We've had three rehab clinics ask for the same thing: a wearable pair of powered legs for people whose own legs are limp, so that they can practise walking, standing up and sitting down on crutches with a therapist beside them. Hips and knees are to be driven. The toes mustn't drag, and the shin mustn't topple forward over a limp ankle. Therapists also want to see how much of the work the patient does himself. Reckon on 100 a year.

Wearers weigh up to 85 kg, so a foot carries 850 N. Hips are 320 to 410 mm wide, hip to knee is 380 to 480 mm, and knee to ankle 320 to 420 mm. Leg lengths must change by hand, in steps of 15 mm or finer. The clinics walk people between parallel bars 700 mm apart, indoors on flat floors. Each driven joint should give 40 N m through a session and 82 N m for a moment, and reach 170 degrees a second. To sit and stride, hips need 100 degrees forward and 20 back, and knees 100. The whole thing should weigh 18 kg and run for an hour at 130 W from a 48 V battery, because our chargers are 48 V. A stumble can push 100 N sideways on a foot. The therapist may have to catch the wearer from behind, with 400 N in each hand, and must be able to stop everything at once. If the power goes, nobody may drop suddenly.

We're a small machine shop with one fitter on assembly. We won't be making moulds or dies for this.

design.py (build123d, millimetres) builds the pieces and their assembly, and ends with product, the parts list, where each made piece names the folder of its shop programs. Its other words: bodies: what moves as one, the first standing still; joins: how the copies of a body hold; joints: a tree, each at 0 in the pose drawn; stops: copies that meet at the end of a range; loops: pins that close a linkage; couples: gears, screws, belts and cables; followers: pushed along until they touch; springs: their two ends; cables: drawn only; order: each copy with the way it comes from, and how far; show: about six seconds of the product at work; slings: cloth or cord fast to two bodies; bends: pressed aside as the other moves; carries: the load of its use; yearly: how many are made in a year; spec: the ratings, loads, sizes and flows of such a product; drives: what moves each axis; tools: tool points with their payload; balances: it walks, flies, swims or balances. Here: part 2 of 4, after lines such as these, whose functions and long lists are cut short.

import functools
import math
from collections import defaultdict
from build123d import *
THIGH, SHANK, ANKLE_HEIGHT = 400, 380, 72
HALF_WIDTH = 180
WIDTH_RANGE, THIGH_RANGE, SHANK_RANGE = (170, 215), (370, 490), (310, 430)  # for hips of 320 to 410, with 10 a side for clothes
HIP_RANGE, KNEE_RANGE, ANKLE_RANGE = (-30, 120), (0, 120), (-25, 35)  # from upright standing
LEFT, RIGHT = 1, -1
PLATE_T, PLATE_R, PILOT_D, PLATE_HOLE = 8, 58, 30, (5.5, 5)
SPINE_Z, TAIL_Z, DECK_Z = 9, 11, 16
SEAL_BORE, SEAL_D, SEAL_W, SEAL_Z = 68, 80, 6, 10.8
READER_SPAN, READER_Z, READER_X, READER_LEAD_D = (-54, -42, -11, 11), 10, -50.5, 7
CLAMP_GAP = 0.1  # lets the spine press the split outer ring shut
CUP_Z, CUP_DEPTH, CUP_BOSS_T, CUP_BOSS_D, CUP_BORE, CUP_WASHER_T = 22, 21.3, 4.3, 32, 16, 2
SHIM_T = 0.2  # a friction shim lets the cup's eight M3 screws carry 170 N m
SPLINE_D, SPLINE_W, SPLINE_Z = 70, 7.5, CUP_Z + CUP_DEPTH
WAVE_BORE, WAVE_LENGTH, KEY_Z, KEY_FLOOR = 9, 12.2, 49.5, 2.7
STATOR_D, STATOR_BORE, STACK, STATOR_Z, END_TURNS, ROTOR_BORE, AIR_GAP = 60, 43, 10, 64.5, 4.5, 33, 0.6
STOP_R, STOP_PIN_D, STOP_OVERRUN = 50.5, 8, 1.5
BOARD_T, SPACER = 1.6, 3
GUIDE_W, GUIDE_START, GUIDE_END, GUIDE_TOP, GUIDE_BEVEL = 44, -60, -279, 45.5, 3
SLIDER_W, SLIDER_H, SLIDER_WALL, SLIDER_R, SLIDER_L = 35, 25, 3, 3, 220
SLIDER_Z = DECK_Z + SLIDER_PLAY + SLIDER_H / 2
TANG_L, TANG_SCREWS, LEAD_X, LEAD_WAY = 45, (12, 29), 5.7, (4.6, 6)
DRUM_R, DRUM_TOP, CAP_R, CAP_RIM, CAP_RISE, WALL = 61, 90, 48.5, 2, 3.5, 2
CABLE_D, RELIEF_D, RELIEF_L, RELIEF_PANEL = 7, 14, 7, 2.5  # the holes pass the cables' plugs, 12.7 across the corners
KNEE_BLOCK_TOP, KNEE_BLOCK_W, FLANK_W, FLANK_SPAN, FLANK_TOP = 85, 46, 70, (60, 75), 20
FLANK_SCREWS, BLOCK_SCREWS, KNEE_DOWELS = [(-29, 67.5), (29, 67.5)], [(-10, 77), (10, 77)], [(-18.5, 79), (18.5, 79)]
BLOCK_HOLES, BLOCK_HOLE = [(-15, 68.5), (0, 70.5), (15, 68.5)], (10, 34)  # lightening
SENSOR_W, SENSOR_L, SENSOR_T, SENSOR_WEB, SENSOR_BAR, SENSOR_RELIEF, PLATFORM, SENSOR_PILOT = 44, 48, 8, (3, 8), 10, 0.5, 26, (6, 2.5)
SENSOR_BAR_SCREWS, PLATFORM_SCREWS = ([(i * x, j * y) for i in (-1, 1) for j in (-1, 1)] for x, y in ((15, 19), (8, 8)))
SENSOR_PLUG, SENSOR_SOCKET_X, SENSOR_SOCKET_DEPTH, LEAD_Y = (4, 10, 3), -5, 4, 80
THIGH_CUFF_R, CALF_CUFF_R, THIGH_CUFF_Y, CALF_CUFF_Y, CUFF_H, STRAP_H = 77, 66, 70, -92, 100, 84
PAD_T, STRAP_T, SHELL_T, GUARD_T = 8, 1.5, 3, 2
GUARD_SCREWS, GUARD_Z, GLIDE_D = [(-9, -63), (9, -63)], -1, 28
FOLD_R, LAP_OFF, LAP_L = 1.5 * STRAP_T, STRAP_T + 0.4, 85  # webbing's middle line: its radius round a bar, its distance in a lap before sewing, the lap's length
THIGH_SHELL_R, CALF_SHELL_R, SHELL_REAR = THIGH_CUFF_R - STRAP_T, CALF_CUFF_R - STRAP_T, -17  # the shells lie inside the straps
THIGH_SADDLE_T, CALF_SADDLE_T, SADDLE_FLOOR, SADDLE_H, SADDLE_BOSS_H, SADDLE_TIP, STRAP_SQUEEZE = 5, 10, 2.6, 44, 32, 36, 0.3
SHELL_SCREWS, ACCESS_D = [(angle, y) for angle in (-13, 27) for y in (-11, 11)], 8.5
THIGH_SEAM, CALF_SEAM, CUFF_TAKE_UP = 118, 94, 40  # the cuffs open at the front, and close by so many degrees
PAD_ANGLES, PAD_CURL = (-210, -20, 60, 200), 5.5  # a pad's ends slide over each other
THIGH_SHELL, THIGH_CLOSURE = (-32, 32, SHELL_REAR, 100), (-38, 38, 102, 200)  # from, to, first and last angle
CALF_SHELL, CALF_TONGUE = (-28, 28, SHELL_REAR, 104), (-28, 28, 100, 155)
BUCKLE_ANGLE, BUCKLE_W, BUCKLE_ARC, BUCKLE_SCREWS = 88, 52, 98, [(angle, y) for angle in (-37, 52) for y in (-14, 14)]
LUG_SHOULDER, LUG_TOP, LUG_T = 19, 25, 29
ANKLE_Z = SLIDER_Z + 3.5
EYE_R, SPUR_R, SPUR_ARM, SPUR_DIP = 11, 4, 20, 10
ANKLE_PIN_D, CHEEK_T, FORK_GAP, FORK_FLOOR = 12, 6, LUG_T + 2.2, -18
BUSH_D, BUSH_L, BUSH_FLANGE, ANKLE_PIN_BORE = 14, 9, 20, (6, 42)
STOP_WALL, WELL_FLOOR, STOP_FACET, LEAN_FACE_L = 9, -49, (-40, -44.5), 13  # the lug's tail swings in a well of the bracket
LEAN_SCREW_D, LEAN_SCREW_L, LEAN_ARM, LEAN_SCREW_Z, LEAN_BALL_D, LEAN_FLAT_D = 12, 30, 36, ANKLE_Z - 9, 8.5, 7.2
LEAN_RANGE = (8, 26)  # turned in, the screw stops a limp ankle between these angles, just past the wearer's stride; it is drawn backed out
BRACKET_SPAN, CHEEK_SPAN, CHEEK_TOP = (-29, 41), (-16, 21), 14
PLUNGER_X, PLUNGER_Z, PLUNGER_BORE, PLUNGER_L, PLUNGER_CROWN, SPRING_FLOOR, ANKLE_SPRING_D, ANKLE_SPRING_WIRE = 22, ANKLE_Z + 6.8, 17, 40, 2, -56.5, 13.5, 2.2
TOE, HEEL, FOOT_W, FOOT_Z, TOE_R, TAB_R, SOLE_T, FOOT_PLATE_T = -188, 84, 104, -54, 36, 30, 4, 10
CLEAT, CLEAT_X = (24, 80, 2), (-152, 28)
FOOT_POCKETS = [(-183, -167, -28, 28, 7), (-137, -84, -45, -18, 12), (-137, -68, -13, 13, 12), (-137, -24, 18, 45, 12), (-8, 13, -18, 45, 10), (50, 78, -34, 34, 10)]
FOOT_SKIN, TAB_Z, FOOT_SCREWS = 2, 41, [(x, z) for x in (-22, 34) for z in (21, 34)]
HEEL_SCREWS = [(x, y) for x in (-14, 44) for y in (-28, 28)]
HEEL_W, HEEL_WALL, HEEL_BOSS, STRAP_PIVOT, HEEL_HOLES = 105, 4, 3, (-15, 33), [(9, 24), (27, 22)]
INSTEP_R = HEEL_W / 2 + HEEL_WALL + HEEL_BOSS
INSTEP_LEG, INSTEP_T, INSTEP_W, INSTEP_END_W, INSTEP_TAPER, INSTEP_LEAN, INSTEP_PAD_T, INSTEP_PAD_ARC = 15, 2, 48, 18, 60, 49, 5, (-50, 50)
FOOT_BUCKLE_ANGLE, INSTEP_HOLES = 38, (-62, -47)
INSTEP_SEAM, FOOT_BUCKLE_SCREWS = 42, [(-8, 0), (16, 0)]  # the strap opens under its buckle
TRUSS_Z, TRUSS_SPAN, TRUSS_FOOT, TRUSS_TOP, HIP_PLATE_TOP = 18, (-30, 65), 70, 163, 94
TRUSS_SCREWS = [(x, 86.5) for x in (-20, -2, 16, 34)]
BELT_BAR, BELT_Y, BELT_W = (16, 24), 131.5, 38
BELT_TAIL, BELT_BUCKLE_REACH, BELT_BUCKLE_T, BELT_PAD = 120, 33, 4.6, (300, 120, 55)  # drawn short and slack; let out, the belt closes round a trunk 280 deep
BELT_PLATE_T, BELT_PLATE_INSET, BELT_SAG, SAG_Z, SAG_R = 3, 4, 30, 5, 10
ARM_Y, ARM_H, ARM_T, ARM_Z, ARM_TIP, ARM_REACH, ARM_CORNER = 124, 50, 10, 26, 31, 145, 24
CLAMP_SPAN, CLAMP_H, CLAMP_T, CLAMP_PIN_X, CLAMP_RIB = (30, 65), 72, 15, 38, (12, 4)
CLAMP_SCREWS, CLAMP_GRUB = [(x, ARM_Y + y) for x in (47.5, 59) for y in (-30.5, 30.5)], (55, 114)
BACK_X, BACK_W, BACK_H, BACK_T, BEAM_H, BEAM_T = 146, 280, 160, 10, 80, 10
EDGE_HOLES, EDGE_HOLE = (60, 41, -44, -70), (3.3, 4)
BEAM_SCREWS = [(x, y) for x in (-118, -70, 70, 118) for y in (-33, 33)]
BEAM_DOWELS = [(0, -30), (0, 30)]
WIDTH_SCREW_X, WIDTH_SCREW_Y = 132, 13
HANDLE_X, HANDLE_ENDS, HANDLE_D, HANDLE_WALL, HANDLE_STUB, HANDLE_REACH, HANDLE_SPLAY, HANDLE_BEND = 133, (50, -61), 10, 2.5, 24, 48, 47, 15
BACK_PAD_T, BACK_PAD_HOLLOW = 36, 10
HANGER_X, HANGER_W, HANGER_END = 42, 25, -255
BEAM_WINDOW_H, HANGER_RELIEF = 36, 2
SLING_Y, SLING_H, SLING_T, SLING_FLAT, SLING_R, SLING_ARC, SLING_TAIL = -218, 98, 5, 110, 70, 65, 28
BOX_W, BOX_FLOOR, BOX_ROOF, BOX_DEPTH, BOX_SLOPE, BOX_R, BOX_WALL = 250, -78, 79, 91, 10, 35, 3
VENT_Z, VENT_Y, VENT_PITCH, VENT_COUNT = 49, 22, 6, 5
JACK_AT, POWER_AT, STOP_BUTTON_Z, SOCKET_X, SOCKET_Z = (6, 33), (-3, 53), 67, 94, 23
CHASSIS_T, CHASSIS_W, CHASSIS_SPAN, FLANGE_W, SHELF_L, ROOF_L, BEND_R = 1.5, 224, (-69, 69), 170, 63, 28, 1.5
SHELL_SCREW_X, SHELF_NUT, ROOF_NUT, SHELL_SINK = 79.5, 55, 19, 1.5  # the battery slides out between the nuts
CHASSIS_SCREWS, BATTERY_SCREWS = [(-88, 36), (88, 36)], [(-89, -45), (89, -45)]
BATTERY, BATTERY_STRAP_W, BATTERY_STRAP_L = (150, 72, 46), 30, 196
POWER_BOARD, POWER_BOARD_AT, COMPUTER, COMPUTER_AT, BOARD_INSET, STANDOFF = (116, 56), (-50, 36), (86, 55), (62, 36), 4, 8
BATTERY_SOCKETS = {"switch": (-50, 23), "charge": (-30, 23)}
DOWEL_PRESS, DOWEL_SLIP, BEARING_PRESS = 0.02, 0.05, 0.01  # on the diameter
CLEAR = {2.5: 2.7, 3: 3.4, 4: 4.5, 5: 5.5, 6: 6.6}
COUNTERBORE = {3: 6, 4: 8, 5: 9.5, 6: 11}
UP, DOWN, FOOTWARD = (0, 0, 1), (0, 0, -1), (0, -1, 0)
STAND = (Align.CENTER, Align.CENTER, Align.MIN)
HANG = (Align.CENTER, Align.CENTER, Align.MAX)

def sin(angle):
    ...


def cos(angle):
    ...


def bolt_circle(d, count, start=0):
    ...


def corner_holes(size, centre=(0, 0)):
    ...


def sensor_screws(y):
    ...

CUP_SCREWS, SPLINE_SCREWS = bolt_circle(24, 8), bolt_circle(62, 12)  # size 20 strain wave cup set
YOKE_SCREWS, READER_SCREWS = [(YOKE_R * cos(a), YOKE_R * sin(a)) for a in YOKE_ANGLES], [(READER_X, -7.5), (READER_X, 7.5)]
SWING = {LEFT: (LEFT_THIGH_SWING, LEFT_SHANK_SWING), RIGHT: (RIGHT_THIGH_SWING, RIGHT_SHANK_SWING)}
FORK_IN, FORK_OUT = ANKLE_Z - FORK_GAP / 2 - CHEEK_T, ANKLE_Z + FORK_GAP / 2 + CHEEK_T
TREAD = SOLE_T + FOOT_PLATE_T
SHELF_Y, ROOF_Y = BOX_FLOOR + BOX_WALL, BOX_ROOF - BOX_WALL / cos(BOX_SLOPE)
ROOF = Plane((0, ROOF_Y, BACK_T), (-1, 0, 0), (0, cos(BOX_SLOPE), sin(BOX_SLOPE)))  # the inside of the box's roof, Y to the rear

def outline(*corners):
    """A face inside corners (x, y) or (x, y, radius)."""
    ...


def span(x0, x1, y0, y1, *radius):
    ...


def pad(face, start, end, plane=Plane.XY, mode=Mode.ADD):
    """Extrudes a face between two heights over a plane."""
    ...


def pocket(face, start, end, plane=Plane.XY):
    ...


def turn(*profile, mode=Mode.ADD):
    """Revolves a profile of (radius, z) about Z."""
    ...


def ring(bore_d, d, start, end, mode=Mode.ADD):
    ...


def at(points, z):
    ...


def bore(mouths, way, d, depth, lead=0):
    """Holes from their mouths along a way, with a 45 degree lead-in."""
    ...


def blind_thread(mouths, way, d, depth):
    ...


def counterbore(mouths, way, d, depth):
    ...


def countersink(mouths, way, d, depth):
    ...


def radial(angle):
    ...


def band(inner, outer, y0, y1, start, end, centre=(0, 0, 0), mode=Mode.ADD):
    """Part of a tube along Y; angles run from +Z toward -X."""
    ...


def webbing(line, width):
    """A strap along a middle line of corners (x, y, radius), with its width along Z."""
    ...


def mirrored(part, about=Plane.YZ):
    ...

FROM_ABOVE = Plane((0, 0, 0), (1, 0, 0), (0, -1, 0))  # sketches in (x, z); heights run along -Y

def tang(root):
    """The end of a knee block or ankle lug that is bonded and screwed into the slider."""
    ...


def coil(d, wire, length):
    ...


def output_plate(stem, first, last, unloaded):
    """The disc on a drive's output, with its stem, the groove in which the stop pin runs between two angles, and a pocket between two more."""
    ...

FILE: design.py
@functools.cache
def make_knee_plate_left():
    top, notch = THIGH_CUFF_Y + SENSOR_L / 2, LEAD_X + LEAD_WAY[0] / 2
    ear = [(FLANK_W / 2, 30), (FLANK_W / 2, FLANK_SPAN[1], 4), (SENSOR_W / 2, KNEE_BLOCK_TOP, 4), (SENSOR_W / 2, top, 4), (notch, top, 1), (notch, LEAD_Y, 3.3)]
    disc = output_plate(ear + [(-x, *rest) for x, *rest in ear[::-1]], KNEE_RANGE[0] - 90, KNEE_RANGE[1] - 90, (170, 240))
    with BuildPart() as plate:
        add(disc)
        bore(at(bolt_circle(2 * STOP_R, 2, -15), 0), UP, CLEAR[3], PLATE_T)  # drain groove and pocket
        bore(at(FLANK_SCREWS, 0), UP, 6, PLATE_T)
        bore(at(BLOCK_SCREWS + sensor_screws(THIGH_CUFF_Y), 0), UP, 4, PLATE_T)
        bore(at(KNEE_DOWELS, 0), UP, 4 - DOWEL_PRESS, PLATE_T)
    return plate.part


def make_knee_plate_right():
    return mirrored(make_knee_plate_left())


def make_knee_block():
    with BuildPart() as block:
        pad(span(-KNEE_BLOCK_W / 2, KNEE_BLOCK_W / 2, FLANK_SPAN[0], KNEE_BLOCK_TOP, 2), PLATE_T, GUIDE_TOP)
        flank = [(FLANK_W / 2, FLANK_SPAN[0], 4), (FLANK_W / 2, FLANK_SPAN[1], 5), (KNEE_BLOCK_W / 2, FLANK_SPAN[1], 4.5), (KNEE_BLOCK_W / 2, FLANK_SPAN[1] + 6)]
        pad(outline(*flank, *[(-x, *rest) for x, *rest in flank[::-1]]), PLATE_T, FLANK_TOP)
        bore([(0, 0, 0)], UP, 2 * DRUM_R + 4, GUIDE_TOP)
        tang(KNEE_BLOCK_TOP)
        pocket(span(LEAD_X - LEAD_WAY[0] / 2, LEAD_X + LEAD_WAY[0] / 2, LEAD_Y, KNEE_BLOCK_TOP + TANG_L + 3, 2.2), PLATE_T,
               SLIDER_Z - SLIDER_H / 2 + SLIDER_WALL + LEAD_WAY[1])  # the sensor's lead is laid in this open groove as the tang goes into the slider
        bore(at(FLANK_SCREWS, FLANK_TOP), DOWN, CLEAR[6], FLANK_TOP)
        bore(at(KNEE_DOWELS, PLATE_T), UP, 4 + DOWEL_SLIP, 7, lead=0.3)
        bore(at(KNEE_DOWELS, PLATE_T), UP, 3.8, 8)
        counterbore(at(BLOCK_SCREWS, GUIDE_TOP), DOWN, 4, GUIDE_TOP)
        bore(at(BLOCK_HOLES, PLATE_T), UP, *BLOCK_HOLE)
    return block.part


def cuff_bracket(r, t):
    """A saddle whose flat back (z = 0) lies on the force sensor. Its boss bears on the shell through the strap's window, and its lips clamp the strap to the shell."""
    tip = [(-(r + off) * sin(SADDLE_TIP), (r + off) * cos(SADDLE_TIP) - r - t) for off in (6, -5)]
    rear = SENSOR_W / 2
    with BuildPart() as bracket:
        pad(outline((rear, 0, 1), (-24, 0, 30), (*tip[0], 2), tip[1], (rear, tip[1][1])), -SADDLE_H / 2, SADDLE_H / 2, FROM_ABOVE)
        bore([(0, -SADDLE_H / 2, -r - t)], (0, 1, 0), 2 * r, SADDLE_H)
        for side in (-1, 1):
            bore([(0, side * SADDLE_BOSS_H / 2, -r - t)], (0, side, 0), 2 * (r + STRAP_T - STRAP_SQUEEZE), SADDLE_H)
        bore([(0, 0, 0)], DOWN, SENSOR_PILOT[0], t + 1, lead=0.3)
        bore(at(PLATFORM_SCREWS, 0), DOWN, CLEAR[4], SADDLE_FLOOR)
        bore(at(PLATFORM_SCREWS, -SADDLE_FLOOR), DOWN, COUNTERBORE[4], t)
        for angle, y in SHELL_SCREWS:
            bore([radial(angle) * (r - 1) + (0, y, -r - t)], radial(angle), 4, t + 7)
    return bracket.part


def make_thigh_cuff_bracket():
    return cuff_bracket(THIGH_SHELL_R, THIGH_SADDLE_T)


def make_calf_cuff_bracket():
    return cuff_bracket(CALF_SHELL_R, CALF_SADDLE_T)


def cuff_layer(outer, t, y0, y1, start, end, holes=(), hole_d=0, window=()):
    with BuildPart() as layer:
        band(outer - t, outer, y0, y1, start, end)
        if window:
            band(outer - t - 1, outer + 1, *window, mode=Mode.SUBTRACT)
        for angle, y in holes:
            bore([radial(angle) * (outer + 1) + (0, y, 0)], -radial(angle), hole_d, t + 2)
    return layer.part


def pad_arcs(shell_r):
    """A pad's outer face as radius, first and last angle, and centre: out to the strap, along the shell, and curled in under its other end."""
    r, (first, rear, front, last) = shell_r - SHELL_T, PAD_ANGLES
    return [(r + SHELL_T / 2, first, rear, radial(rear) * -SHELL_T / 2), (r, rear, front, Vector()), (r - PAD_CURL, front, last, radial(front) * PAD_CURL)]


def cuff_pad(shell_r, holes):
    with BuildPart() as cushion:
        for r, *arc in pad_arcs(shell_r):
            band(r - PAD_T, r, -CUFF_H / 2, CUFF_H / 2, *arc)
        for angle, y in holes:  # a key reaches the screws through the pad
            bore([radial(angle) * shell_r + (0, y, 0)], -radial(angle), ACCESS_D, SHELL_T + PAD_T + 1)
    return cushion.part


THIGH_WRAP, CALF_WRAP = ((seam + CUFF_TAKE_UP - 360, seam) for seam in (THIGH_SEAM, CALF_SEAM))
THIGH_WINDOW, CALF_WINDOW = ((-SADDLE_BOSS_H / 2 - 0.5, SADDLE_BOSS_H / 2 + 0.5, -math.degrees(math.asin(SENSOR_W / 2 / r)) - 0.5, SADDLE_TIP + 0.5) for r in (THIGH_SHELL_R, CALF_SHELL_R))
RATCHET_HOLES = [(BUCKLE_ANGLE + angle, y) for angle, y in BUCKLE_SCREWS if angle < 0]
ANCHOR_HOLES = [(BUCKLE_ANGLE + angle, y) for angle, y in BUCKLE_SCREWS if angle > 0]
CALF_SHELL_HOLES = SHELL_SCREWS + RATCHET_HOLES
CUFF_LAYERS = {  # outer radius, thickness, from, to, first and last angle, holes, their size, window
    "thigh shell": (THIGH_SHELL_R, SHELL_T, *THIGH_SHELL, SHELL_SCREWS, CLEAR[4]),
    "calf shell": (CALF_SHELL_R, SHELL_T, *CALF_SHELL, CALF_SHELL_HOLES, CLEAR[4]),
    "calf tongue": (CALF_CUFF_R + SHELL_T, SHELL_T, *CALF_TONGUE, ANCHOR_HOLES, CLEAR[4]),
    "thigh closure": (THIGH_CUFF_R + STRAP_T, STRAP_T, *THIGH_CLOSURE),
    "thigh strap": (THIGH_CUFF_R, STRAP_T, -STRAP_H / 2, STRAP_H / 2, *THIGH_WRAP, (), 0, THIGH_WINDOW),
    "calf strap": (CALF_CUFF_R, STRAP_T, -STRAP_H / 2, STRAP_H / 2, *CALF_WRAP, RATCHET_HOLES + [(angle - 360, y) for angle, y in ANCHOR_HOLES], CLEAR[4], CALF_WINDOW),
    "instep pad": (INSTEP_R, INSTEP_PAD_T, -INSTEP_W / 2, INSTEP_W / 2, *INSTEP_PAD_ARC, [(FOOT_BUCKLE_ANGLE + FOOT_BUCKLE_SCREWS[0][0], 0)], ACCESS_D),
}


def make_thigh_cuff_shell():
    return cuff_layer(*CUFF_LAYERS["thigh shell"])


def make_calf_cuff_shell():
    return cuff_layer(*CUFF_LAYERS["calf shell"])


def make_calf_cuff_tongue():
    return cuff_layer(*CUFF_LAYERS["calf tongue"])


def make_thigh_closure():
    return cuff_layer(*CUFF_LAYERS["thigh closure"])


def make_thigh_strap():
    return cuff_layer(*CUFF_LAYERS["thigh strap"])


def make_calf_strap():
    return cuff_layer(*CUFF_LAYERS["calf strap"])


def make_thigh_pad():
    return cuff_pad(THIGH_SHELL_R, SHELL_SCREWS)


def make_calf_pad():
    return cuff_pad(CALF_SHELL_R, CALF_SHELL_HOLES)


def make_knee_guard():
    y = GUARD_SCREWS[0][1] - 4.5
    with BuildPart() as guard:
        pad(outline((-22, y, 4), (22, y, 4), (22, 22, 21), (-22, 22, 21)), 0, GUARD_T)
        bore(at(GUARD_SCREWS, 0), UP, CLEAR[4], GUARD_T)
    return guard.part


def make_knee_pad():
    with BuildPart() as cushion:
        pad(outline((-22, -40, 4), (22, -40, 4), (22, 22, 21), (-22, 22, 21)), 0, 4)
    return cushion.part


# Ankle and foot; plate, sole and heel cup are drawn on the floor, under the ankle, with the left foot's outside at -Y

def lug_tail():
    """Laid out at the end of the range, where its facet lies flat on the bracket's wall; the face above stands square to the lean screw at its middle setting."""
    end, slant = ANKLE_RANGE[1], ANKLE_RANGE[1] - sum(LEAN_RANGE) / 2
    corners = [(STOP_WALL - 9, STOP_FACET[1] - 1, 3), (STOP_WALL, STOP_FACET[1]), (STOP_WALL, STOP_FACET[0]), (STOP_WALL - LEAN_FACE_L * sin(slant), STOP_FACET[0] + LEAN_FACE_L * cos(slant), 8),
               (STOP_WALL - 1, FORK_FLOOR, 20), (EYE_R * cos(SPUR_DIP), -EYE_R * sin(SPUR_DIP))]
    return [(x * cos(end) + y * sin(end), y * cos(end) - x * sin(end), *radius) for x, y, *radius in corners]


@functools.cache
def make_ankle_lug_left():
    half, x, y = SLIDER_W / 2, SPUR_ARM * cos(SPUR_DIP), -SPUR_ARM * sin(SPUR_DIP)
    with BuildPart() as lug:
        with BuildSketch(Plane.XY.offset(ANKLE_Z - LUG_T / 2)):
            Circle(EYE_R)
            with Locations((x, y)):
                Circle(SPUR_R)  # the plunger pushes on this spur
            add(outline((0, 0), (x, y), (x + SPUR_R, y), (x + SPUR_R, y + 4, 6), (half, LUG_SHOULDER), (half, LUG_TOP), (-half, LUG_TOP), (-half, -EYE_R, 20), *lug_tail()))
            reach = (EYE_R + 4.3, SPUR_R + 4.3)
            throat = -SPUR_DIP - math.degrees(math.acos((reach[0] ** 2 + SPUR_ARM ** 2 - reach[1] ** 2) / (2 * reach[0] * SPUR_ARM)))
            centre = (reach[0] * cos(throat), reach[0] * sin(throat))
            add(outline((0, 0), (x, y), centre))
            with Locations(centre):
                Circle(4.3, mode=Mode.SUBTRACT)
        extrude(amount=LUG_T)
        pad(span(-half, half, LUG_SHOULDER, LUG_TOP), FORK_IN + 1, FORK_OUT - 1)
        tang(LUG_TOP)
        bore([(0, 0, ANKLE_Z + LUG_T / 2)], DOWN, BUSH_D, LUG_T, lead=0.5)
        bore([(0, 0, ANKLE_Z - LUG_T / 2)], UP, BUSH_D, 1, lead=0.5)
    return lug.part


def make_ankle_lug_right():
    return mirrored(make_ankle_lug_left())


@functools.cache
def make_ankle_bracket_left():
    (front, rear), seat, down = BRACKET_SPAN, TREAD - ANKLE_HEIGHT, ANKLE_RANGE[0]
    stop = [(CHEEK_SPAN[1], (LUG_SHOULDER + CHEEK_SPAN[1] * sin(down)) / cos(down)), ((CHEEK_TOP * cos(down) - LUG_SHOULDER) / sin(down), CHEEK_TOP)]  # toes down, the lug's shoulder meets this face
    with BuildPart() as bracket:
        pad(outline((front, SOLE_T - ANKLE_HEIGHT, 1), (rear, SOLE_T - ANKLE_HEIGHT, 1), (rear, -21, 6), (CHEEK_SPAN[1], -9, 9), *stop,
                    (CHEEK_SPAN[0], CHEEK_TOP, 6), (CHEEK_SPAN[0], -14, 9), (front, -29, 6)), FORK_IN, FORK_OUT)
        pocket(span(front, rear, FORK_FLOOR, CHEEK_TOP), FORK_IN + CHEEK_T, FORK_OUT - CHEEK_T)
        pocket(span(WELL_FLOOR, CHEEK_TOP, FORK_IN + CHEEK_T, FORK_OUT - CHEEK_T, 5.5), front, STOP_WALL, Plane.YZ)  # well for the lug's tail
        pocket(span(front, rear, -ANKLE_HEIGHT, seat), FORK_IN, TAB_Z)  # rebate for the foot plate
        pocket(span(front + 3, rear - 3, -2 * ANKLE_HEIGHT, seat, 8.5), TAB_Z, FORK_OUT - 4)  # lightens the skirt
        bore([(0, 0, FORK_OUT)], DOWN, ANKLE_PIN_D, FORK_OUT - FORK_IN, lead=0.5)
        bore([(PLUNGER_X, FORK_FLOOR, PLUNGER_Z)], (0, -1, 0), PLUNGER_BORE, FORK_FLOOR - SPRING_FLOOR)
        bore([(rear, -LEAN_ARM, LEAN_SCREW_Z)], (-1, 0, 0), LEAN_SCREW_D, rear - STOP_WALL)
        blind_thread([(x, seat, z) for x, z in FOOT_SCREWS], (0, 1, 0), 5, 11.5)
    return bracket.part


def make_ankle_bracket_right():
    return mirrored(make_ankle_bracket_left())


ANKLE_PIN_OUTSIDE = [(ANKLE_PIN_D / 2 - 0.5, FORK_IN - 3), (ANKLE_PIN_D / 2 - 0.015, FORK_IN - 2.5), (ANKLE_PIN_D / 2 - 0.015, FORK_OUT), (7.5, FORK_OUT), (7.5, FORK_OUT + 1.5), (7, FORK_OUT + 2)]
ANKLE_PIN_GROOVE = (11.5, FORK_IN - 1.3, FORK_IN - 0.2)  # DIN 471, 12 x 1
PLUNGER_OUTSIDE = [(PLUNGER_BORE / 2 - 0.4, 0), (PLUNGER_BORE / 2 - 0.1, 0.3), (PLUNGER_BORE / 2 - 0.1, PLUNGER_L - 0.3), (PLUNGER_BORE / 2 - 0.4, PLUNGER_L)]


def make_ankle_pin():
    with BuildPart() as pin:
        turn((0, ANKLE_PIN_OUTSIDE[0][1]), *ANKLE_PIN_OUTSIDE, (0, ANKLE_PIN_OUTSIDE[-1][1]))
        ring(ANKLE_PIN_GROOVE[0], ANKLE_PIN_D + 2, *ANKLE_PIN_GROOVE[1:], mode=Mode.SUBTRACT)
        bore([(0, 0, ANKLE_PIN_OUTSIDE[0][1])], UP, *ANKLE_PIN_BORE)
    return pin.part


def make_ankle_plunger():
    with BuildPart() as plunger:
        turn((0, 0), *PLUNGER_OUTSIDE, (0, PLUNGER_L))
        bore([(0, 0, 0)], UP, ANKLE_SPRING_D + 0.4, PLUNGER_L - PLUNGER_CROWN)
    return plunger.part


def ankle_spring_length(side):
    return -SPUR_ARM * sin(SWING[side][1] + SPUR_DIP) - SPUR_R - PLUNGER_CROWN - SPRING_FLOOR


def make_ankle_spring_left():
    return coil(ANKLE_SPRING_D, ANKLE_SPRING_WIRE, ankle_spring_length(LEFT))


def make_ankle_spring_right():
    return coil(ANKLE_SPRING_D, ANKLE_SPRING_WIRE, ankle_spring_length(RIGHT))


def footprint(tab_z):
    half, tab = FOOT_W / 2, FOOT_Z - tab_z
    return outline((TOE, half, TOE_R), (TOE, -half, TOE_R), (BRACKET_SPAN[0], -half, TAB_R), (BRACKET_SPAN[0], tab), (BRACKET_SPAN[1], tab), (BRACKET_SPAN[1], -half, 6.5), (HEEL, -half, TOE_R), (HEEL, half, TOE_R))


@functools.cache
def make_foot_plate_left():
    """It is solid over both cleats, and where the toe's moment runs into the tab."""
    with BuildPart() as plate:
        pad(footprint(TAB_Z), SOLE_T, TREAD)
        for sizes in FOOT_POCKETS:
            pocket(span(*sizes), SOLE_T, TREAD - FOOT_SKIN)
        countersink([(x, FOOT_Z - z, SOLE_T) for x, z in FOOT_SCREWS], UP, 5, FOOT_PLATE_T)
        bore(at(HEEL_SCREWS, SOLE_T), UP, 4, FOOT_PLATE_T)
    return plate.part


def make_foot_plate_right():
    return mirrored(make_foot_plate_left(), Plane.XZ)


def make_sole():
    """It runs on under the ankle bracket's skirt, so that no metal lands."""
    with BuildPart() as sole:
        pad(footprint(FORK_OUT), 0, SOLE_T - CLEAT[2])
    return sole.part


def make_cleat():
    with BuildPart() as cleat:
        with BuildSketch():
            RectangleRounded(*CLEAT[:2], 8)
        extrude(amount=CLEAT[2])
    return cleat.part


@functools.cache
def make_heel_cup_left():
    half, inner = HEEL_W / 2 + HEEL_WALL, HEEL_W / 2
    with BuildPart() as cup:
        pad(outline((-28, -half), (HEEL, -half, 44), (HEEL, half, 44), (-28, half)), TREAD, 75)
        pad(span(-28, HEEL - 44, inner, half), SOLE_T, TREAD)  # skirt over the plate's inner edge
        pocket(outline((-30, -inner), (HEEL - HEEL_WALL, -inner, 40), (HEEL - HEEL_WALL, inner, 40), (-30, inner)), TREAD + HEEL_WALL, 75)
        pad(outline((-27, 0), (-27, 44, 11), (-6, 44, 9), (4, 29, 10), (36, 33, 40), (74, 70, 8), (90, 70), (90, 60), (79, 56, 2), (79, 50, 2), (90, 46), (90, 43), (61, 25, 5), (66, 12), (66, 0)),
            -FOOT_W, FOOT_W, FROM_ABOVE, Mode.INTERSECT)
        for side in (-1, 1):
            with Locations(Plane((STRAP_PIVOT[0], side * INSTEP_R, STRAP_PIVOT[1]), z_dir=(0, -side, 0))):
                Cylinder(6, HEEL_BOSS, align=STAND)
            bore([(STRAP_PIVOT[0], side * INSTEP_R, STRAP_PIVOT[1])], (0, -side, 0), 5, HEEL_BOSS + HEEL_WALL)
        bore([(x, -half, z) for x, z in HEEL_HOLES], (0, 1, 0), CLEAR[4], 2 * half)
        countersink(at(HEEL_SCREWS, TREAD + HEEL_WALL), DOWN, 4, HEEL_WALL)
    return cup.part


def make_heel_cup_right():
    return mirrored(make_heel_cup_left(), Plane.XZ)


def instep_half_width(height):
    return INSTEP_END_W / 2 + (INSTEP_W - INSTEP_END_W) / 2 * min(max((height - 10) / (INSTEP_TAPER - 10), 0), 1)


def instep_half(last, *holes):
    """One side of an arch about Y, from its pivot up; its end and its holes lie at angles from the crown."""
    r, end = INSTEP_R, INSTEP_END_W / 2
    edge = [(end, -end - INSTEP_LEG, 8), *[(instep_half_width(h), h - INSTEP_LEG) for h in (10, INSTEP_TAPER, 90)]]
    with BuildPart() as strap:
        band(r, r + INSTEP_T, -INSTEP_W, INSTEP_W, -90, last)
        pad(span(r, r + INSTEP_T, -INSTEP_W, INSTEP_W), -end - INSTEP_LEG, 0)
        pad(outline(*edge, *[(-x, *rest) for x, *rest in edge[::-1]]), -FOOT_W, FOOT_W, Plane.YZ, Mode.INTERSECT)
        bore([(0, 0, -INSTEP_LEG)], (1, 0, 0), CLEAR[4], FOOT_W)
        for angle in holes:
            bore([(0, 0, 0)], radial(angle), CLEAR[4], FOOT_W)
    return strap.part


INSTEP_STRAP, BUCKLE_STRAP = ((k * INSTEP_SEAM - 0.5, k * (FOOT_BUCKLE_ANGLE + angle)) for k, (angle, _) in zip((1, -1), FOOT_BUCKLE_SCREWS))


def make_instep_strap():
    return instep_half(*INSTEP_STRAP, *INSTEP_HOLES)


def make_buckle_strap():
    return instep_half(*BUCKLE_STRAP)


def make_instep_pad():
    return cuff_layer(*CUFF_LAYERS["instep pad"])


# Pelvis

@functools.cache
def make_hip_plate_left():
    front, rear = TRUSS_SPAN
    disc = output_plate([(front, 30), (front, HIP_PLATE_TOP, 1), (41, HIP_PLATE_TOP, 2), (48, 87, 7), (rear - 2, 87, 3), (rear - 2, 56, 5), (44, 56, 7), (44, 20)], 270 - HIP_RANGE[1], 270 - HIP_RANGE[0], (-35, 15))
    with BuildPart() as plate:
        add(disc)
        counterbore(at(TRUSS_SCREWS, 0), UP, 5, PLATE_T)
    return plate.part


def make_hip_plate_right():
    return mirrored(make_hip_plate_left())


@functools.cache
def make_truss_left():
    front, rear = TRUSS_SPAN
    with BuildPart() as truss:
        pad(outline((front, TRUSS_FOOT), (rear, TRUSS_FOOT), (rear, TRUSS_TOP, 2), (10, TRUSS_TOP, 14), (front, 122, 14)), TRUSS_Z, ARM_Z)
        pad(outline((front, TRUSS_FOOT), (rear, TRUSS_FOOT), (rear, 87), (41, 87, 4.5), (41, HIP_PLATE_TOP + 3), (front, HIP_PLATE_TOP + 3)), PLATE_T, TRUSS_Z)
        pad(span(front, 41, HIP_PLATE_TOP, HIP_PLATE_TOP + 3), PLATE_T - 3, PLATE_T)  # register on the hip plate's edge
        pocket(outline((TRUSS_FOOT, PLATE_T + 1), (TRUSS_FOOT + ARM_Z - PLATE_T - 1, ARM_Z), (TRUSS_FOOT, ARM_Z)), front, rear, Plane.YZ)
        pocket(outline((-18, 126, 2.2), (BELT_BAR[0], 161, 3), (BELT_BAR[0], 109, 2.2)), 0, ARM_Z)
        pocket(outline((-23, 121, 2.2), (BELT_BAR[0], 102, 2.2), (-23, 98, 2.2)), 0, ARM_Z)
        pocket(span(BELT_BAR[1], BELT_BAR[1] + 5, ARM_Y - 23, ARM_Y + 29, 2.2), 0, ARM_Z)  # the belt is looped round the bar between this slot and the window
        blind_thread(at(TRUSS_SCREWS, PLATE_T), UP, 5, 9)
        bore(at(CLAMP_SCREWS, ARM_Z), DOWN, CLEAR[5], ARM_Z - TRUSS_Z)
    return truss.part


def make_truss_right():
    return mirrored(make_truss_left())


@functools.cache
def make_arm_clamp_left():
    low, high, face = ARM_Y - CLAMP_H / 2, ARM_Y + CLAMP_H / 2, ARM_Z + CLAMP_T
    with BuildPart() as clamp:
        pad(span(CLAMP_PIN_X - CLAMP_RIB[0] / 2, CLAMP_PIN_X + CLAMP_RIB[0] / 2, low, high), ARM_Z, face + CLAMP_RIB[1])
        fillet(clamp.edges().filter_by(Axis.Y).group_by(Axis.Z)[-1], CLAMP_RIB[1])
        pad(span(*CLAMP_SPAN, low, high, 1.5), ARM_Z, face)
        pad(span(50, 61, 97, 105, 1.5), face, face + 2)
        pocket(span(*CLAMP_SPAN, ARM_Y - ARM_H / 2 - 0.04, ARM_Y + ARM_H / 2 + 0.04), ARM_Z, ARM_Z + ARM_T + 0.2)
        blind_thread(at(CLAMP_SCREWS, ARM_Z), UP, 5, 9.5)
        bore([(CLAMP_PIN_X, low, ARM_Z + ARM_T / 2)], (0, 1, 0), CLEAR[5], CLAMP_H)
        bore([(*CLAMP_GRUB, face)], DOWN, 5, 6)
    return clamp.part


def make_arm_clamp_right():
    return mirrored(make_arm_clamp_left())


def make_pelvic_arm():
    rear, outer, inside = BACK_X + ARM_T - 0.2, ARM_Z + ARM_T, ARM_CORNER - 6
    travel = WIDTH_RANGE[1] - WIDTH_RANGE[0]
    with BuildPart() as arm:
        pad(outline((ARM_TIP, ARM_Z, 1), (ARM_TIP, outer, 1), (rear - ARM_CORNER, outer, 3), (rear, outer - ARM_CORNER, 3), (rear, -ARM_REACH, 1), (BACK_X, -ARM_REACH, 1),
                    (BACK_X, ARM_Z - inside, 11), (BACK_X - inside, ARM_Z, 11)), -ARM_H / 2, ARM_H / 2, FROM_ABOVE)
        with BuildSketch(Plane.YZ.offset(BACK_X)):  # width slots
            with Locations(*[(y, WIDTH_SCREW_X - sum(WIDTH_RANGE) / 2) for y in (-WIDTH_SCREW_Y, WIDTH_SCREW_Y)]):
                SlotOverall(travel + 6, CLEAR[6], rotation=90)
            add(span(-15, 15, 10 - ARM_REACH, WIDTH_SCREW_X - WIDTH_RANGE[1] - 11, 6))  # lightens the tip
        extrude(amount=ARM_T, mode=Mode.SUBTRACT)
        for side in (-1, 1):
            blind_thread([(CLAMP_PIN_X, side * ARM_H / 2, ARM_Z + ARM_T / 2)], (0, -side, 0), 5, 10.5)
    return arm.part

def make_back_plate():
    with BuildPart() as plate:
        pad(span(-BACK_W / 2, BACK_W / 2, -BACK_H / 2, BACK_H / 2, 3), 0, BACK_T)
        for side in (-1, 1):
            pocket(span(side * 17, side * BACK_W, -ARM_H / 2 - 0.05, ARM_H / 2 + 0.05, 7), 0, BACK_T)  # way for the arm
            pocket(span(side * 8, side * 118, 42, 74, 7), 0, BACK_T)
            for x0, x1 in ((8, 80), (98, 120)):
                pocket(span(side * x0, side * x1, -74, -42, 7), 0, BACK_T)
            counterbore([(side * HANDLE_X, y, 0) for y in HANDLE_ENDS], UP, 6, BACK_T)
            bore([(side * BACK_W / 2, y, BACK_T / 2) for y in EDGE_HOLES], (-side, 0, 0), *EDGE_HOLE)
        bore(at(BEAM_SCREWS, 0), UP, 5, BACK_T)
        bore(at(BEAM_DOWELS, 0), UP, 5 + DOWEL_SLIP, BACK_T)
        bore(at(CHASSIS_SCREWS + BATTERY_SCREWS, 0), UP, 4, BACK_T)
    return plate.part


def make_pelvic_beam():
    with BuildPart() as beam:
        pad(span(-BACK_W / 2, BACK_W / 2, -BEAM_H / 2, BEAM_H / 2, 1), -BEAM_T, 0)
        for side in (-1, 1):
            pocket(span(side * 8, side * 120, -BEAM_WINDOW_H / 2, BEAM_WINDOW_H / 2, 8), -BEAM_T, 0)
            bore([(side * WIDTH_SCREW_X, y, 0) for y in (-WIDTH_SCREW_Y, WIDTH_SCREW_Y)], DOWN, 6, BEAM_T)
            pocket(span(side * HANGER_X - HANGER_W / 2 - 0.5, side * HANGER_X + HANGER_W / 2 + 0.5, -BEAM_H / 2, 0), -HANGER_RELIEF, 0)  # way for the hanger's loop
        counterbore(at(BEAM_SCREWS, -BEAM_T), UP, 5, BEAM_T)
        bore(at(BEAM_DOWELS, 0), DOWN, 5 - DOWEL_PRESS, BEAM_T)
    return beam.part


BACK_PAD_R = ((BACK_W / 2) ** 2 + BACK_PAD_HOLLOW ** 2) / (2 * BACK_PAD_HOLLOW)


def make_back_pad():
    with BuildPart() as cushion:
        Box(BACK_W, BACK_H, BACK_PAD_T, align=HANG)
        bore([(0, -BACK_H / 2, BACK_PAD_HOLLOW - BACK_PAD_T - BACK_PAD_R)], (0, 1, 0), 2 * BACK_PAD_R, BACK_H)
        Box(BACK_W, BEAM_H + 1, BEAM_T, align=HANG, mode=Mode.SUBTRACT)
        for x in (-HANGER_X, HANGER_X):
            pocket(span(x - 15, x + 15, -BACK_H, 10 - BEAM_WINDOW_H / 2, 9), -BEAM_T - 5, 0)
    return cushion.part


HANDLE_HALF = (HANDLE_ENDS[0] - HANDLE_ENDS[1]) / 2
HANDLE_LEG = [(0, HANDLE_HALF, 0), (HANDLE_STUB, HANDLE_HALF, 0), (HANDLE_REACH, HANDLE_HALF, HANDLE_SPLAY)]
HANDLE_LINE = HANDLE_LEG + [(x, -y, z) for x, y, z in HANDLE_LEG[::-1]]


def make_handle():
    """X runs to the rear from the back plate, and Z outward: the grip stands 50 clear of the box."""
    with BuildPart() as handle:
        with BuildLine() as line:
            FilletPolyline(*HANDLE_LINE, radius=HANDLE_BEND)
        with BuildSketch(Plane(HANDLE_LINE[0], z_dir=(1, 0, 0))):
            Circle(HANDLE_D / 2)
            Circle(HANDLE_D / 2 - HANDLE_WALL, mode=Mode.SUBTRACT)
        sweep(path=line.wire())
        bore([(0, y, 0) for y in (-HANDLE_HALF, HANDLE_HALF)], (1, 0, 0), 6, 11)
    return handle.part


HANGER_Z, HANGER_REAR, HANGER_TOP, HANGER_LAP = -BEAM_T - STRAP_T / 2, STRAP_T / 2 - HANGER_RELIEF, FOLD_R - BEAM_WINDOW_H / 2, -FOLD_R - BEAM_H / 2
HANGER_LINE = [(HANGER_END, HANGER_Z), (HANGER_TOP, HANGER_Z, FOLD_R), (HANGER_TOP, HANGER_REAR, FOLD_R), (HANGER_LAP, HANGER_REAR, FOLD_R),
               (HANGER_LAP, HANGER_Z + LAP_OFF, FOLD_R), (HANGER_LAP - LAP_L, HANGER_Z + LAP_OFF)]
BELT_FRONT, BELT_X, BELT_FOLD, BELT_LAP = BELT_BAR[0] - STRAP_T / 2, BELT_BAR[1] + STRAP_T / 2, BELT_BUCKLE_REACH - FOLD_R - HALF_WIDTH, TRUSS_Z - FOLD_R
BUCKLE_X, LAP_Z = BELT_X + BELT_SAG, SAG_Z - LAP_OFF * sin(22.5) / cos(22.5)
TAIL_X = BUCKLE_X - BELT_BUCKLE_T - STRAP_T
BELT_LINE = [(TAIL_X, BELT_FOLD + BELT_TAIL), (TAIL_X, BELT_FOLD, FOLD_R), (BUCKLE_X, BELT_FOLD, FOLD_R), (BUCKLE_X, SAG_Z - BELT_SAG, SAG_R), (BELT_X, SAG_Z, SAG_R),
             (BELT_X, ARM_Z + FOLD_R, FOLD_R), (BELT_FRONT, ARM_Z + FOLD_R, FOLD_R), (BELT_FRONT, BELT_LAP, FOLD_R), (BELT_X - LAP_OFF, BELT_LAP, FOLD_R),
             (BELT_X - LAP_OFF, LAP_Z, SAG_R + LAP_OFF), (BUCKLE_X - LAP_OFF, LAP_Z - BELT_SAG, SAG_R - LAP_OFF), (BUCKLE_X - LAP_OFF, BELT_LAP - LAP_L)]


def make_sling_hanger():
    """Webbing, looped round the beam's lower rail and box-stitched to itself; X runs up, Y to the rear."""
    return webbing(HANGER_LINE, HANGER_W)


def make_belt_strap():
    """Webbing, looped round the truss and box-stitched to itself; its tail comes back through the buckle. X runs to the rear, Y outward."""
    return webbing(BELT_LINE, BELT_W)


def make_belt_pad():
    with BuildPart() as cushion:
        with BuildSketch():
            RectangleRounded(*BELT_PAD)
        extrude(amount=PAD_T)
    return cushion.part


def make_belt_plate():
    """It bends round the belly, and spreads the belt's pull over the pad's height."""
    with BuildPart() as plate:
        with BuildSketch():
            RectangleRounded(*BELT_PAD)
            offset(amount=-BELT_PLATE_INSET)
        extrude(amount=BELT_PLATE_T)
    return plate.part


def make_seat_sling():
    """Its flat back lies on z = 0, and its wings curl toward +Z."""
    r = SLING_R + SLING_T
    tail = Plane((SLING_FLAT / 2 + r * sin(SLING_ARC), 0, r - r * cos(SLING_ARC)), (cos(SLING_ARC), 0, sin(SLING_ARC)), (-sin(SLING_ARC), 0, cos(SLING_ARC)))
    with BuildPart() as sling:
        pad(span(0, SLING_FLAT / 2, -SLING_H / 2, SLING_H / 2), 0, SLING_T)
        revolve(sling.faces().sort_by(Axis.X)[-1], Axis((SLING_FLAT / 2, 0, r), (0, -1, 0)), SLING_ARC)
        pad(outline((0, -SLING_H / 2), (SLING_TAIL, -SLING_H / 2, SLING_TAIL - 1), (SLING_TAIL, SLING_H / 2, SLING_TAIL - 1), (0, SLING_H / 2)), 0, SLING_T, tail)
        mirror(about=Plane.YZ)
    return sling.part


def box_form(inset):
    half, rear = BOX_W / 2 - inset, BACK_T + BOX_DEPTH - inset
    with BuildPart() as form:
        pad(outline((-half, BACK_T - inset), (half, BACK_T - inset), (half, rear, BOX_R - inset), (-half, rear, BOX_R - inset)), -BOX_ROOF - 5, -BOX_FLOOR - inset, FROM_ABOVE)
        split(bisect_by=ROOF.offset(BOX_WALL - inset), keep=Keep.BOTTOM)
        fillet([e for e in form.faces().sort_by(Axis.Y)[-1].edges() if e.center().Z > BACK_T + 1], 5 - inset)
    return form.part


def make_box_shell():
    outside, room = box_form(0), box_form(BOX_WALL)
    with BuildPart() as shell:
        add(outside)
        add(room, mode=Mode.SUBTRACT)
        split(bisect_by=Plane.XY.offset(BACK_T + 0.4))
        with BuildSketch(Plane.ZY):
            with Locations(*[(VENT_Z, VENT_Y + k * VENT_PITCH) for k in range(VENT_COUNT)]):
                SlotOverall(26, 2.6, rotation=-18)
        extrude(amount=BOX_W, both=True, mode=Mode.SUBTRACT)
        bore([(-BOX_W / 2, *JACK_AT)], (1, 0, 0), 8.2, BOX_WALL)
        bore([(-BOX_W / 2, *POWER_AT)], (1, 0, 0), 16.2, BOX_WALL)  # 16 mm panel buttons
        bore([ROOF.from_local_coords((0, STOP_BUTTON_Z - BACK_T, 0))], ROOF.z_dir, 16.2, BOX_WALL)
        bore([(x, BOX_FLOOR, SOCKET_Z) for x in (-SOCKET_X, SOCKET_X)], (0, 1, 0), 12.2, BOX_WALL)
        for x in (-SHELL_SCREW_X, SHELL_SCREW_X):
            for d, depth in ((3.8, BOX_WALL), (7, SHELL_SINK)):
                bore([(x, BOX_FLOOR, BACK_T + SHELF_NUT)], (0, 1, 0), d, depth)
                bore([ROOF.from_local_coords((x, ROOF_NUT, BOX_WALL))], -ROOF.z_dir, d, depth)
    return shell.part


STANDOFFS = corner_holes(POWER_BOARD, POWER_BOARD_AT) + corner_holes(COMPUTER, COMPUTER_AT)
BATTERY_TOP = SHELF_Y + CHASSIS_T + BATTERY[1]
BATTERY_STOPS = [(x, BATTERY_TOP + 4.3) for x in (-55, 55)]


def make_chassis():
    t, front = CHASSIS_T, BACK_T
    lip, under = (ROOF.from_local_coords((0, ROOF_L, -depth)) for depth in (0, t))
    with BuildPart() as chassis:
        pad(outline((SHELF_Y, front + SHELF_L), (SHELF_Y, front, BEND_R + t), (ROOF_Y, front, BEND_R + t), (lip.Y, lip.Z), (under.Y, under.Z),
                    (ROOF_Y - t * (1 + sin(BOX_SLOPE)) / cos(BOX_SLOPE), front + t, BEND_R), (SHELF_Y + t, front + t, BEND_R), (SHELF_Y + t, front + SHELF_L)), -FLANGE_W / 2, FLANGE_W / 2, Plane.YZ)
        pad(span(-CHASSIS_W / 2, CHASSIS_W / 2, *CHASSIS_SPAN, 3), front, front + t)
        bore(at(CHASSIS_SCREWS + BATTERY_SCREWS, front), UP, CLEAR[4], t)
        bore(at(STANDOFFS + BATTERY_STOPS, front), UP, 4.2, t)
        for x in (-SHELL_SCREW_X, SHELL_SCREW_X):  # clinch nuts
            bore([(x, SHELF_Y, front + SHELF_NUT)], (0, 1, 0), 4.2, t)
            bore([ROOF.from_local_coords((x, ROOF_NUT, 0))], -ROOF.z_dir, 4.2, t)
    return chassis.part


STRAP_RISE = BATTERY[2] + 2  # over a 3 mm foam strip, squeezed by a third


def make_battery_strap():
    t, inner, end = CHASSIS_T, BATTERY[0] / 2 + 0.5, BATTERY_STRAP_L / 2
    side = [(inner, STRAP_RISE, BEND_R), (inner, 0, BEND_R + t), (end, 0), (end, t), (inner + t, t, BEND_R), (inner + t, STRAP_RISE + t, BEND_R + t)]
    with BuildPart() as strap:
        pad(outline(*side, *[(-x, *rest) for x, *rest in side[::-1]]), -BATTERY_STRAP_W / 2, BATTERY_STRAP_W / 2, FROM_ABOVE)
        bore([(x, 0, 0) for x, _ in BATTERY_SCREWS], UP, 5.2, t)
    return strap.part


def make_power_board():
    with BuildPart() as board:
        Box(*POWER_BOARD, BOARD_T, align=STAND)
        bore(at(corner_holes(POWER_BOARD), 0), UP, 3.2, BOARD_T)
    return board.part


# Bought parts

def make_sleeve(bore_d, d, length, lead=0):
    """Washers, spacers, inserts, dowels, magnets and bearing rings."""
    with BuildPart() as sleeve:
        ring(bore_d, d, min(length, 0), max(length, 0))
        if lead:
            chamfer(sleeve.edges().filter_by(GeomType.CIRCLE), lead)
    return sleeve.part


def make_screw(kind, d, length):
    r = d / 2
    head = {"Cap": [(r, 0), (0.75 * d + 0.5, 0), (0.75 * d + 0.5, 0.9 * d), (0.65 * d + 0.5, d), (0, d)],
            "Button": [(r, 0), (0.95 * d, 0), (0.95 * d, 0.3 * d, 0.3 * d), (0.42 * d, 0.55 * d), (0, 0.55 * d)],
            "Countersunk": [(r, -0.62 * d), (1.12 * d, 0), (0, 0)],
            "Tapping": [(r, 0), (2.8, 0), (2.8, 2.2, 1.2), (0, 2.2)],
            "Set": [(r, 0), (0, 0)]}[kind]
    with BuildPart() as screw:
        turn((0, -length), (0.38 * d, -length), (r, 0.12 * d - length), *head)
        with BuildSketch(Plane.XY.offset(head[-1][1])):
            RegularPolygon({"Cap": 0.4, "Set": 0.25}.get(kind, 0.31) * d, 6, major_radius=False)
        extrude(amount=-0.35 * d, mode=Mode.SUBTRACT)
    return screw.part


def make_shoulder_screw():
    with BuildPart() as screw:
        turn((0, -9.5), (2.5, -9.5), (2.5, 0), (2.98, 0), (2.98, 12), (5, 12), (5, 16.5), (0, 16.5))
        with BuildSketch(Plane.XY.offset(16.5)):
            RegularPolygon(1.5, 6, major_radius=False)
        extrude(amount=-2.4, mode=Mode.SUBTRACT)
    return screw.part


def make_lean_screw():
    """Its flattened ball swivels 9 degrees each way, and so lies flat on the lug's tail; screw and ball are drawn as one."""
    r = LEAN_SCREW_D / 2
    with BuildPart() as screw:
        turn((0, 0), (LEAN_FLAT_D / 2, 0), (LEAN_BALL_D / 2, 1.2), (r - 1.2, 1.2), (r, 2.4), (r, LEAN_SCREW_L - 1), (r - 1, LEAN_SCREW_L), (0, LEAN_SCREW_L))
        with BuildSketch(Plane.XY.offset(LEAN_SCREW_L)):
            RegularPolygon(3, 6, major_radius=False)
        extrude(amount=-6, mode=Mode.SUBTRACT)
    return screw.part


def make_circlip(groove_d, d, t):
    with BuildPart() as clip:
        ring(groove_d, d, 0, t)
        pocket(span(-d / 25, d / 25, 0, d), 0, t)
    return clip.part


def make_ankle_bush():
    r = ANKLE_PIN_D / 2 + 0.01
    with BuildPart() as bush:
        turn((r, 1 - BUSH_L), (BUSH_D / 2 - 0.2, 1 - BUSH_L), (BUSH_D / 2, 1.6 - BUSH_L), (BUSH_D / 2, 0), (BUSH_FLANGE / 2, 0), (BUSH_FLANGE / 2, 1), (r, 1))
    return bush.part


def make_strain_relief():
    """A split bush that is squeezed with pliers, bites the jacket and snaps into the cover; drawn without its teeth."""
    r = RELIEF_D / 2
    with BuildPart() as bush:
        turn((CABLE_D / 2, -2.5), (r - 1, -2.5), (r + 1, -1), (r + 1, 0), (r - 0.1, 0), (r - 0.1, RELIEF_PANEL + 0.1), (r + 0.5, RELIEF_PANEL + 0.1), (r - 1, RELIEF_L), (CABLE_D / 2, RELIEF_L))
        ring(CABLE_D + 2, RELIEF_D - 3, 0, RELIEF_L, mode=Mode.SUBTRACT)
        pocket(span(0, RELIEF_D, -1.6, 1.6), -RELIEF_L, RELIEF_L)
    return bush.part


def make_joint_encoder_head():
    with BuildPart() as head:
        pad(span(*READER_SPAN, 3.9), READER_Z, DECK_Z + CLAMP_GAP)
        bore(at(READER_SCREWS, READER_Z), UP, CLEAR[2.5], DECK_Z)
        bore(at(READER_SCREWS, READER_Z), UP, 5, 1.6)
    return head.part


def make_belt_buckle():
    """Drawn shut; each end has a bar that locks the webbing."""
    reach, half = BELT_BUCKLE_REACH, BELT_W / 2 + 1
    with BuildPart() as buckle:
        pad(span(-reach - 7, reach + 7, -half - 5, half + 5, 5), -BELT_BUCKLE_T, 0)
        pad(span(-22, 22, -half - 3, half + 3, 8), -10, STRAP_T)
        for side in (-1, 1):
            pocket(span(side * (reach - 6), side * reach, -half, half, 0.5), -BELT_BUCKLE_T, 0)
            pad(span(-4, 14, side * half, side * (half + 9), 3), -8, -2)  # release clips
    return buckle.part


def make_battery():
    with BuildPart() as pack:
        add(make_block(*BATTERY, 4))
        for (x, y), half in zip(BATTERY_SOCKETS.values(), (4, 5.5)):  # keyed sockets
            pad(span(x - half, x + half, y - 3, y + 3), BATTERY[2], BATTERY[2] + 5)
            pocket(outline((x - half + 1, y - 2), (x + half - 2, y - 2), (x + half - 1, y), (x + half - 1, y + 2), (x - half + 1, y + 2)), BATTERY[2] + 1, BATTERY[2] + 5)
    return pack.part


def make_clinch_nut():
    with BuildPart() as nut:
        turn((1.5, -0.9), (2.1, -0.9), (2.1, 0), (3.15, 0), (3.15, 1.5), (1.5, 1.5))
    return nut.part


def make_panel_nut(d, flats, t):
    with BuildPart() as nut:
        with BuildSketch(Plane.XY.offset(-BOX_WALL)):
            RegularPolygon(flats / 2, 6, major_radius=False)
            Circle(d / 2, mode=Mode.SUBTRACT)
        extrude(amount=-t)
    return nut.part


def make_key():
    with BuildPart() as key:
        with BuildSketch(Plane((0, KEY_FLOOR, KEY_Z), (0, 0, 1), (0, 1, 0))):
            SlotOverall(8, 3)
        extrude(amount=3)
    return key.part


def make_o_ring():
    with BuildPart() as o_ring:
        Torus(SPLINE_D / 2 + 0.75, 0.75)
    return o_ring.part


def make_lip_seal():
    r, outer = SEAL_BORE / 2, SEAL_D / 2
    with BuildPart() as seal:
        turn((r + 1, 0), (outer, 0), (outer, SEAL_W), (outer - 1.5, SEAL_W), (outer - 1.5, 1.5), (r + 2, 1.5), (r + 2, 5), (r + 0.6, 5), (r - 0.2, 4))
    return seal.part


def make_roller_outer_ring():
    with BuildPart() as race:
        turn((37.4, 0), (44.4, 0), (45, 0.6), (45, 12.4), (44.4, 13), (37.4, 13), (37.4, 10), (40.8, 6.5), (37.4, 3))
    return race.part


def make_roller_inner_ring():
    with BuildPart() as race:  # the row of rollers is drawn as one ridge
        turn((30, 0.6), (30.6, 0), (36.9, 0), (36.9, 3), (37.1, 3), (40.6, 6.5), (37.1, 10), (36.9, 10), (36.9, 13), (30.6, 13), (30, 12.4))
    return race.part


def make_circular_spline():
    with BuildPart() as spline:
        ring(0, SPLINE_D, 0, SPLINE_W)
        chamfer(spline.edges().filter_by(GeomType.CIRCLE), 0.7)
        bore([(0, 0, 0)], UP, 50.9, SPLINE_W)
        bore(at(SPLINE_SCREWS, 0), UP, 3.5, SPLINE_W)
    return spline.part


def make_flexspline():
    low, boss = -CUP_DEPTH, CUP_BOSS_D / 2
    with BuildPart() as cup:
        turn((0, low), (boss, low), (boss, low + 0.3), (22.8, low + 0.3), (24.9, low + 2.4), (24.9, -0.6), (25.2, 0), (25.2, SPLINE_W), (24.3, SPLINE_W), (24.3, low + 2.7),
             (22.5, low + 0.9), (boss, low + 0.9), (boss, low + CUP_BOSS_T), (0, low + CUP_BOSS_T))
        bore([(0, 0, low + CUP_BOSS_T)], DOWN, CUP_BORE, CUP_BOSS_T, lead=0.3)
        bore(at(CUP_SCREWS, low), UP, 3.5, CUP_BOSS_T)
    return cup.part


def make_friction_shim():
    with BuildPart() as shim:
        ring(CUP_BORE + 0.2, CUP_BOSS_D, 0, SHIM_T)
        bore(at(CUP_SCREWS, 0), UP, 3.5, SHIM_T)
    return shim.part


def make_wave_generator():
    with BuildPart() as plug:
        turn((0, 0), (24.1, 0), (24.1, 7.2), (22.2, 7.2), (22.2, 5), (19.4, 5), (19.4, 7.2), (10.4, 7.2), (10.4, WAVE_LENGTH), (0, WAVE_LENGTH))
        bore([(0, 0, WAVE_LENGTH)], DOWN, WAVE_BORE, WAVE_LENGTH, lead=0.3)
        pocket(span(-1.5, 1.5, 0, WAVE_BORE / 2 + 1.4), 0, WAVE_LENGTH)
    return plug.part


def make_stator():
    with BuildPart() as stack:
        ring(STATOR_BORE, STATOR_D, 0, STACK)
        chamfer(stack.edges().filter_by(GeomType.CIRCLE).group_by(SortBy.RADIUS)[-1], 0.2)
        with PolarLocations(STATOR_BORE / 2, 18):
            Box(2.4, 1.2, STACK, align=STAND, mode=Mode.SUBTRACT)
    return stack.part


def make_windings():
    with BuildPart() as windings:
        for z, way in ((0, -1), (STACK, 1)):
            turn((22.8, z), (28.2, z), (28.2, z + way * 3.2), (26.9, z + way * END_TURNS), (24.1, z + way * END_TURNS), (22.8, z + way * 3.2))
            with Locations((0, 0, z + way * END_TURNS)):
                with PolarLocations(25.5, 18):
                    Box(7.4, 0.9, 1.5 * END_TURNS, mode=Mode.SUBTRACT)
    return windings.part


def make_rotor():
    with BuildPart() as rotor:
        ring(ROTOR_BORE, STATOR_BORE - 2 * AIR_GAP, -2, STACK + 2)
        chamfer(rotor.edges().filter_by(GeomType.CIRCLE).group_by(SortBy.RADIUS)[0], 0.2)
        with PolarLocations(STATOR_BORE / 2 - AIR_GAP, 20):
            Box(4.8, 0.5, 3 * STACK, mode=Mode.SUBTRACT)
    return rotor.part


SENSOR_PLUG_AT = (SENSOR_SOCKET_X, SENSOR_L / 2 - SENSOR_SOCKET_DEPTH, -SENSOR_T / 2)


def make_sensor_plug():
    half, length, high = SENSOR_PLUG[0] / 2, SENSOR_PLUG[1], SENSOR_PLUG[2] / 2
    with BuildPart() as plug:
        pad(outline((-half, -high), (half - 1, -high), (half, 1 - high), (half, high), (-half, high)), -length, 0, FROM_ABOVE)  # the cut corner is its key
    return plug.part


def make_force_sensor():
    """A platform on four webs between two fixed bars, which lie on z = 0. It reads along X; its gauges sit at the webs' mid-depth, where the cuff's moment strains nothing."""
    half, bar, plug = SENSOR_W / 2, SENSOR_L / 2 - SENSOR_BAR, make_sensor_plug()
    with BuildPart() as sensor:
        pad(span(-half, half, -SENSOR_L / 2, SENSOR_L / 2, 4), SENSOR_RELIEF - SENSOR_T, 0)
        pocket(span(-half, half, -bar, bar), -SENSOR_RELIEF, 0)
        for side in (-1, 1):
            pocket(span(SENSOR_WEB[0] - half, half - SENSOR_WEB[0], side * (bar - SENSOR_WEB[1]), side * bar, 1.5), -SENSOR_T, 0)
        pad(span(-PLATFORM / 2, PLATFORM / 2, -PLATFORM / 2, PLATFORM / 2, 2), -SENSOR_T, -SENSOR_RELIEF)
        ring(0, SENSOR_PILOT[0] - 0.03, -SENSOR_T - SENSOR_PILOT[1], -SENSOR_T)
        bore(at(PLATFORM_SCREWS, -SENSOR_T), UP, 4, SENSOR_T)
        countersink(at(SENSOR_BAR_SCREWS, SENSOR_RELIEF - SENSOR_T), UP, 4, SENSOR_T)
        with Locations(SENSOR_PLUG_AT):
            add(plug, mode=Mode.SUBTRACT)
    return sensor.part


def ratchet_buckle(r, width, arc, screws):
    """The ratchet is screwed to one end of a band, and the ladder's anchor to the other."""
    near, far = screws[-1][0] - 6, screws[-1][0] + 6
    with BuildPart() as buckle:
        band(r, r + 4, -width / 2, width / 2, -arc / 2, far)
        for y in (-width / 2, width / 2 - 3):
            band(r + 4, r + 10, y, y + 3, -0.42 * arc, 0.42 * arc)  # cheeks
        band(r + 4, r + 13, 4 - width / 2, width / 2 - 4, -0.4 * arc, 0.05 * arc)  # ratchet lever
        band(r + 4, r + 15, -width / 4, width / 4, 0.1 * arc, 0.2 * arc)  # release
        for k in range(int((near / arc - 0.24) / 0.045)):
            band(r + 4, r + 7, -width / 4, width / 4, (0.24 + 0.045 * k) * arc, (0.265 + 0.045 * k) * arc)  # ladder
        band(r + 4, r + 10.5, 4 - width / 2, width / 2 - 4, near, far)  # anchor
        for angle, y in screws:
            bore([radial(angle) * (r - 1) + (0, y, 0)], radial(angle), 4, 10)
    return buckle.part


def make_calf_buckle():
    """The ratchet stands on a foot, so that the tongue slides in under it."""
    r = CALF_CUFF_R + SHELL_T
    body = ratchet_buckle(r, BUCKLE_W, BUCKLE_ARC, BUCKLE_SCREWS)
    with BuildPart() as buckle:
        add(body)
        band(CALF_CUFF_R, r, -BUCKLE_W / 2, BUCKLE_W / 2, -BUCKLE_ARC / 2, CALF_TONGUE[2] - CUFF_TAKE_UP - BUCKLE_ANGLE)
        for angle, y in BUCKLE_SCREWS:
            bore([radial(angle) * r + (0, y, 0)], -radial(angle), 4, SHELL_T + 1)
    return buckle.part


def make_foot_buckle():
    return ratchet_buckle(INSTEP_R + INSTEP_T, 24, 44, FOOT_BUCKLE_SCREWS)


def make_strap_loop():
    with BuildPart() as loop:
        pad(span(-7, 7, -22, 22, 5), 0, 3)
        pocket(span(-4, 4, -19, 19, 2), 0, 3)
        pad(span(-1.5, 1.5, -20, 20), 0, 2)
    return loop.part


def make_block(length, width, height, edge=0):
    with BuildPart() as block:
        Box(length, width, height, align=STAND)
        if edge:
            fillet(block.edges(), edge)
    return block.part
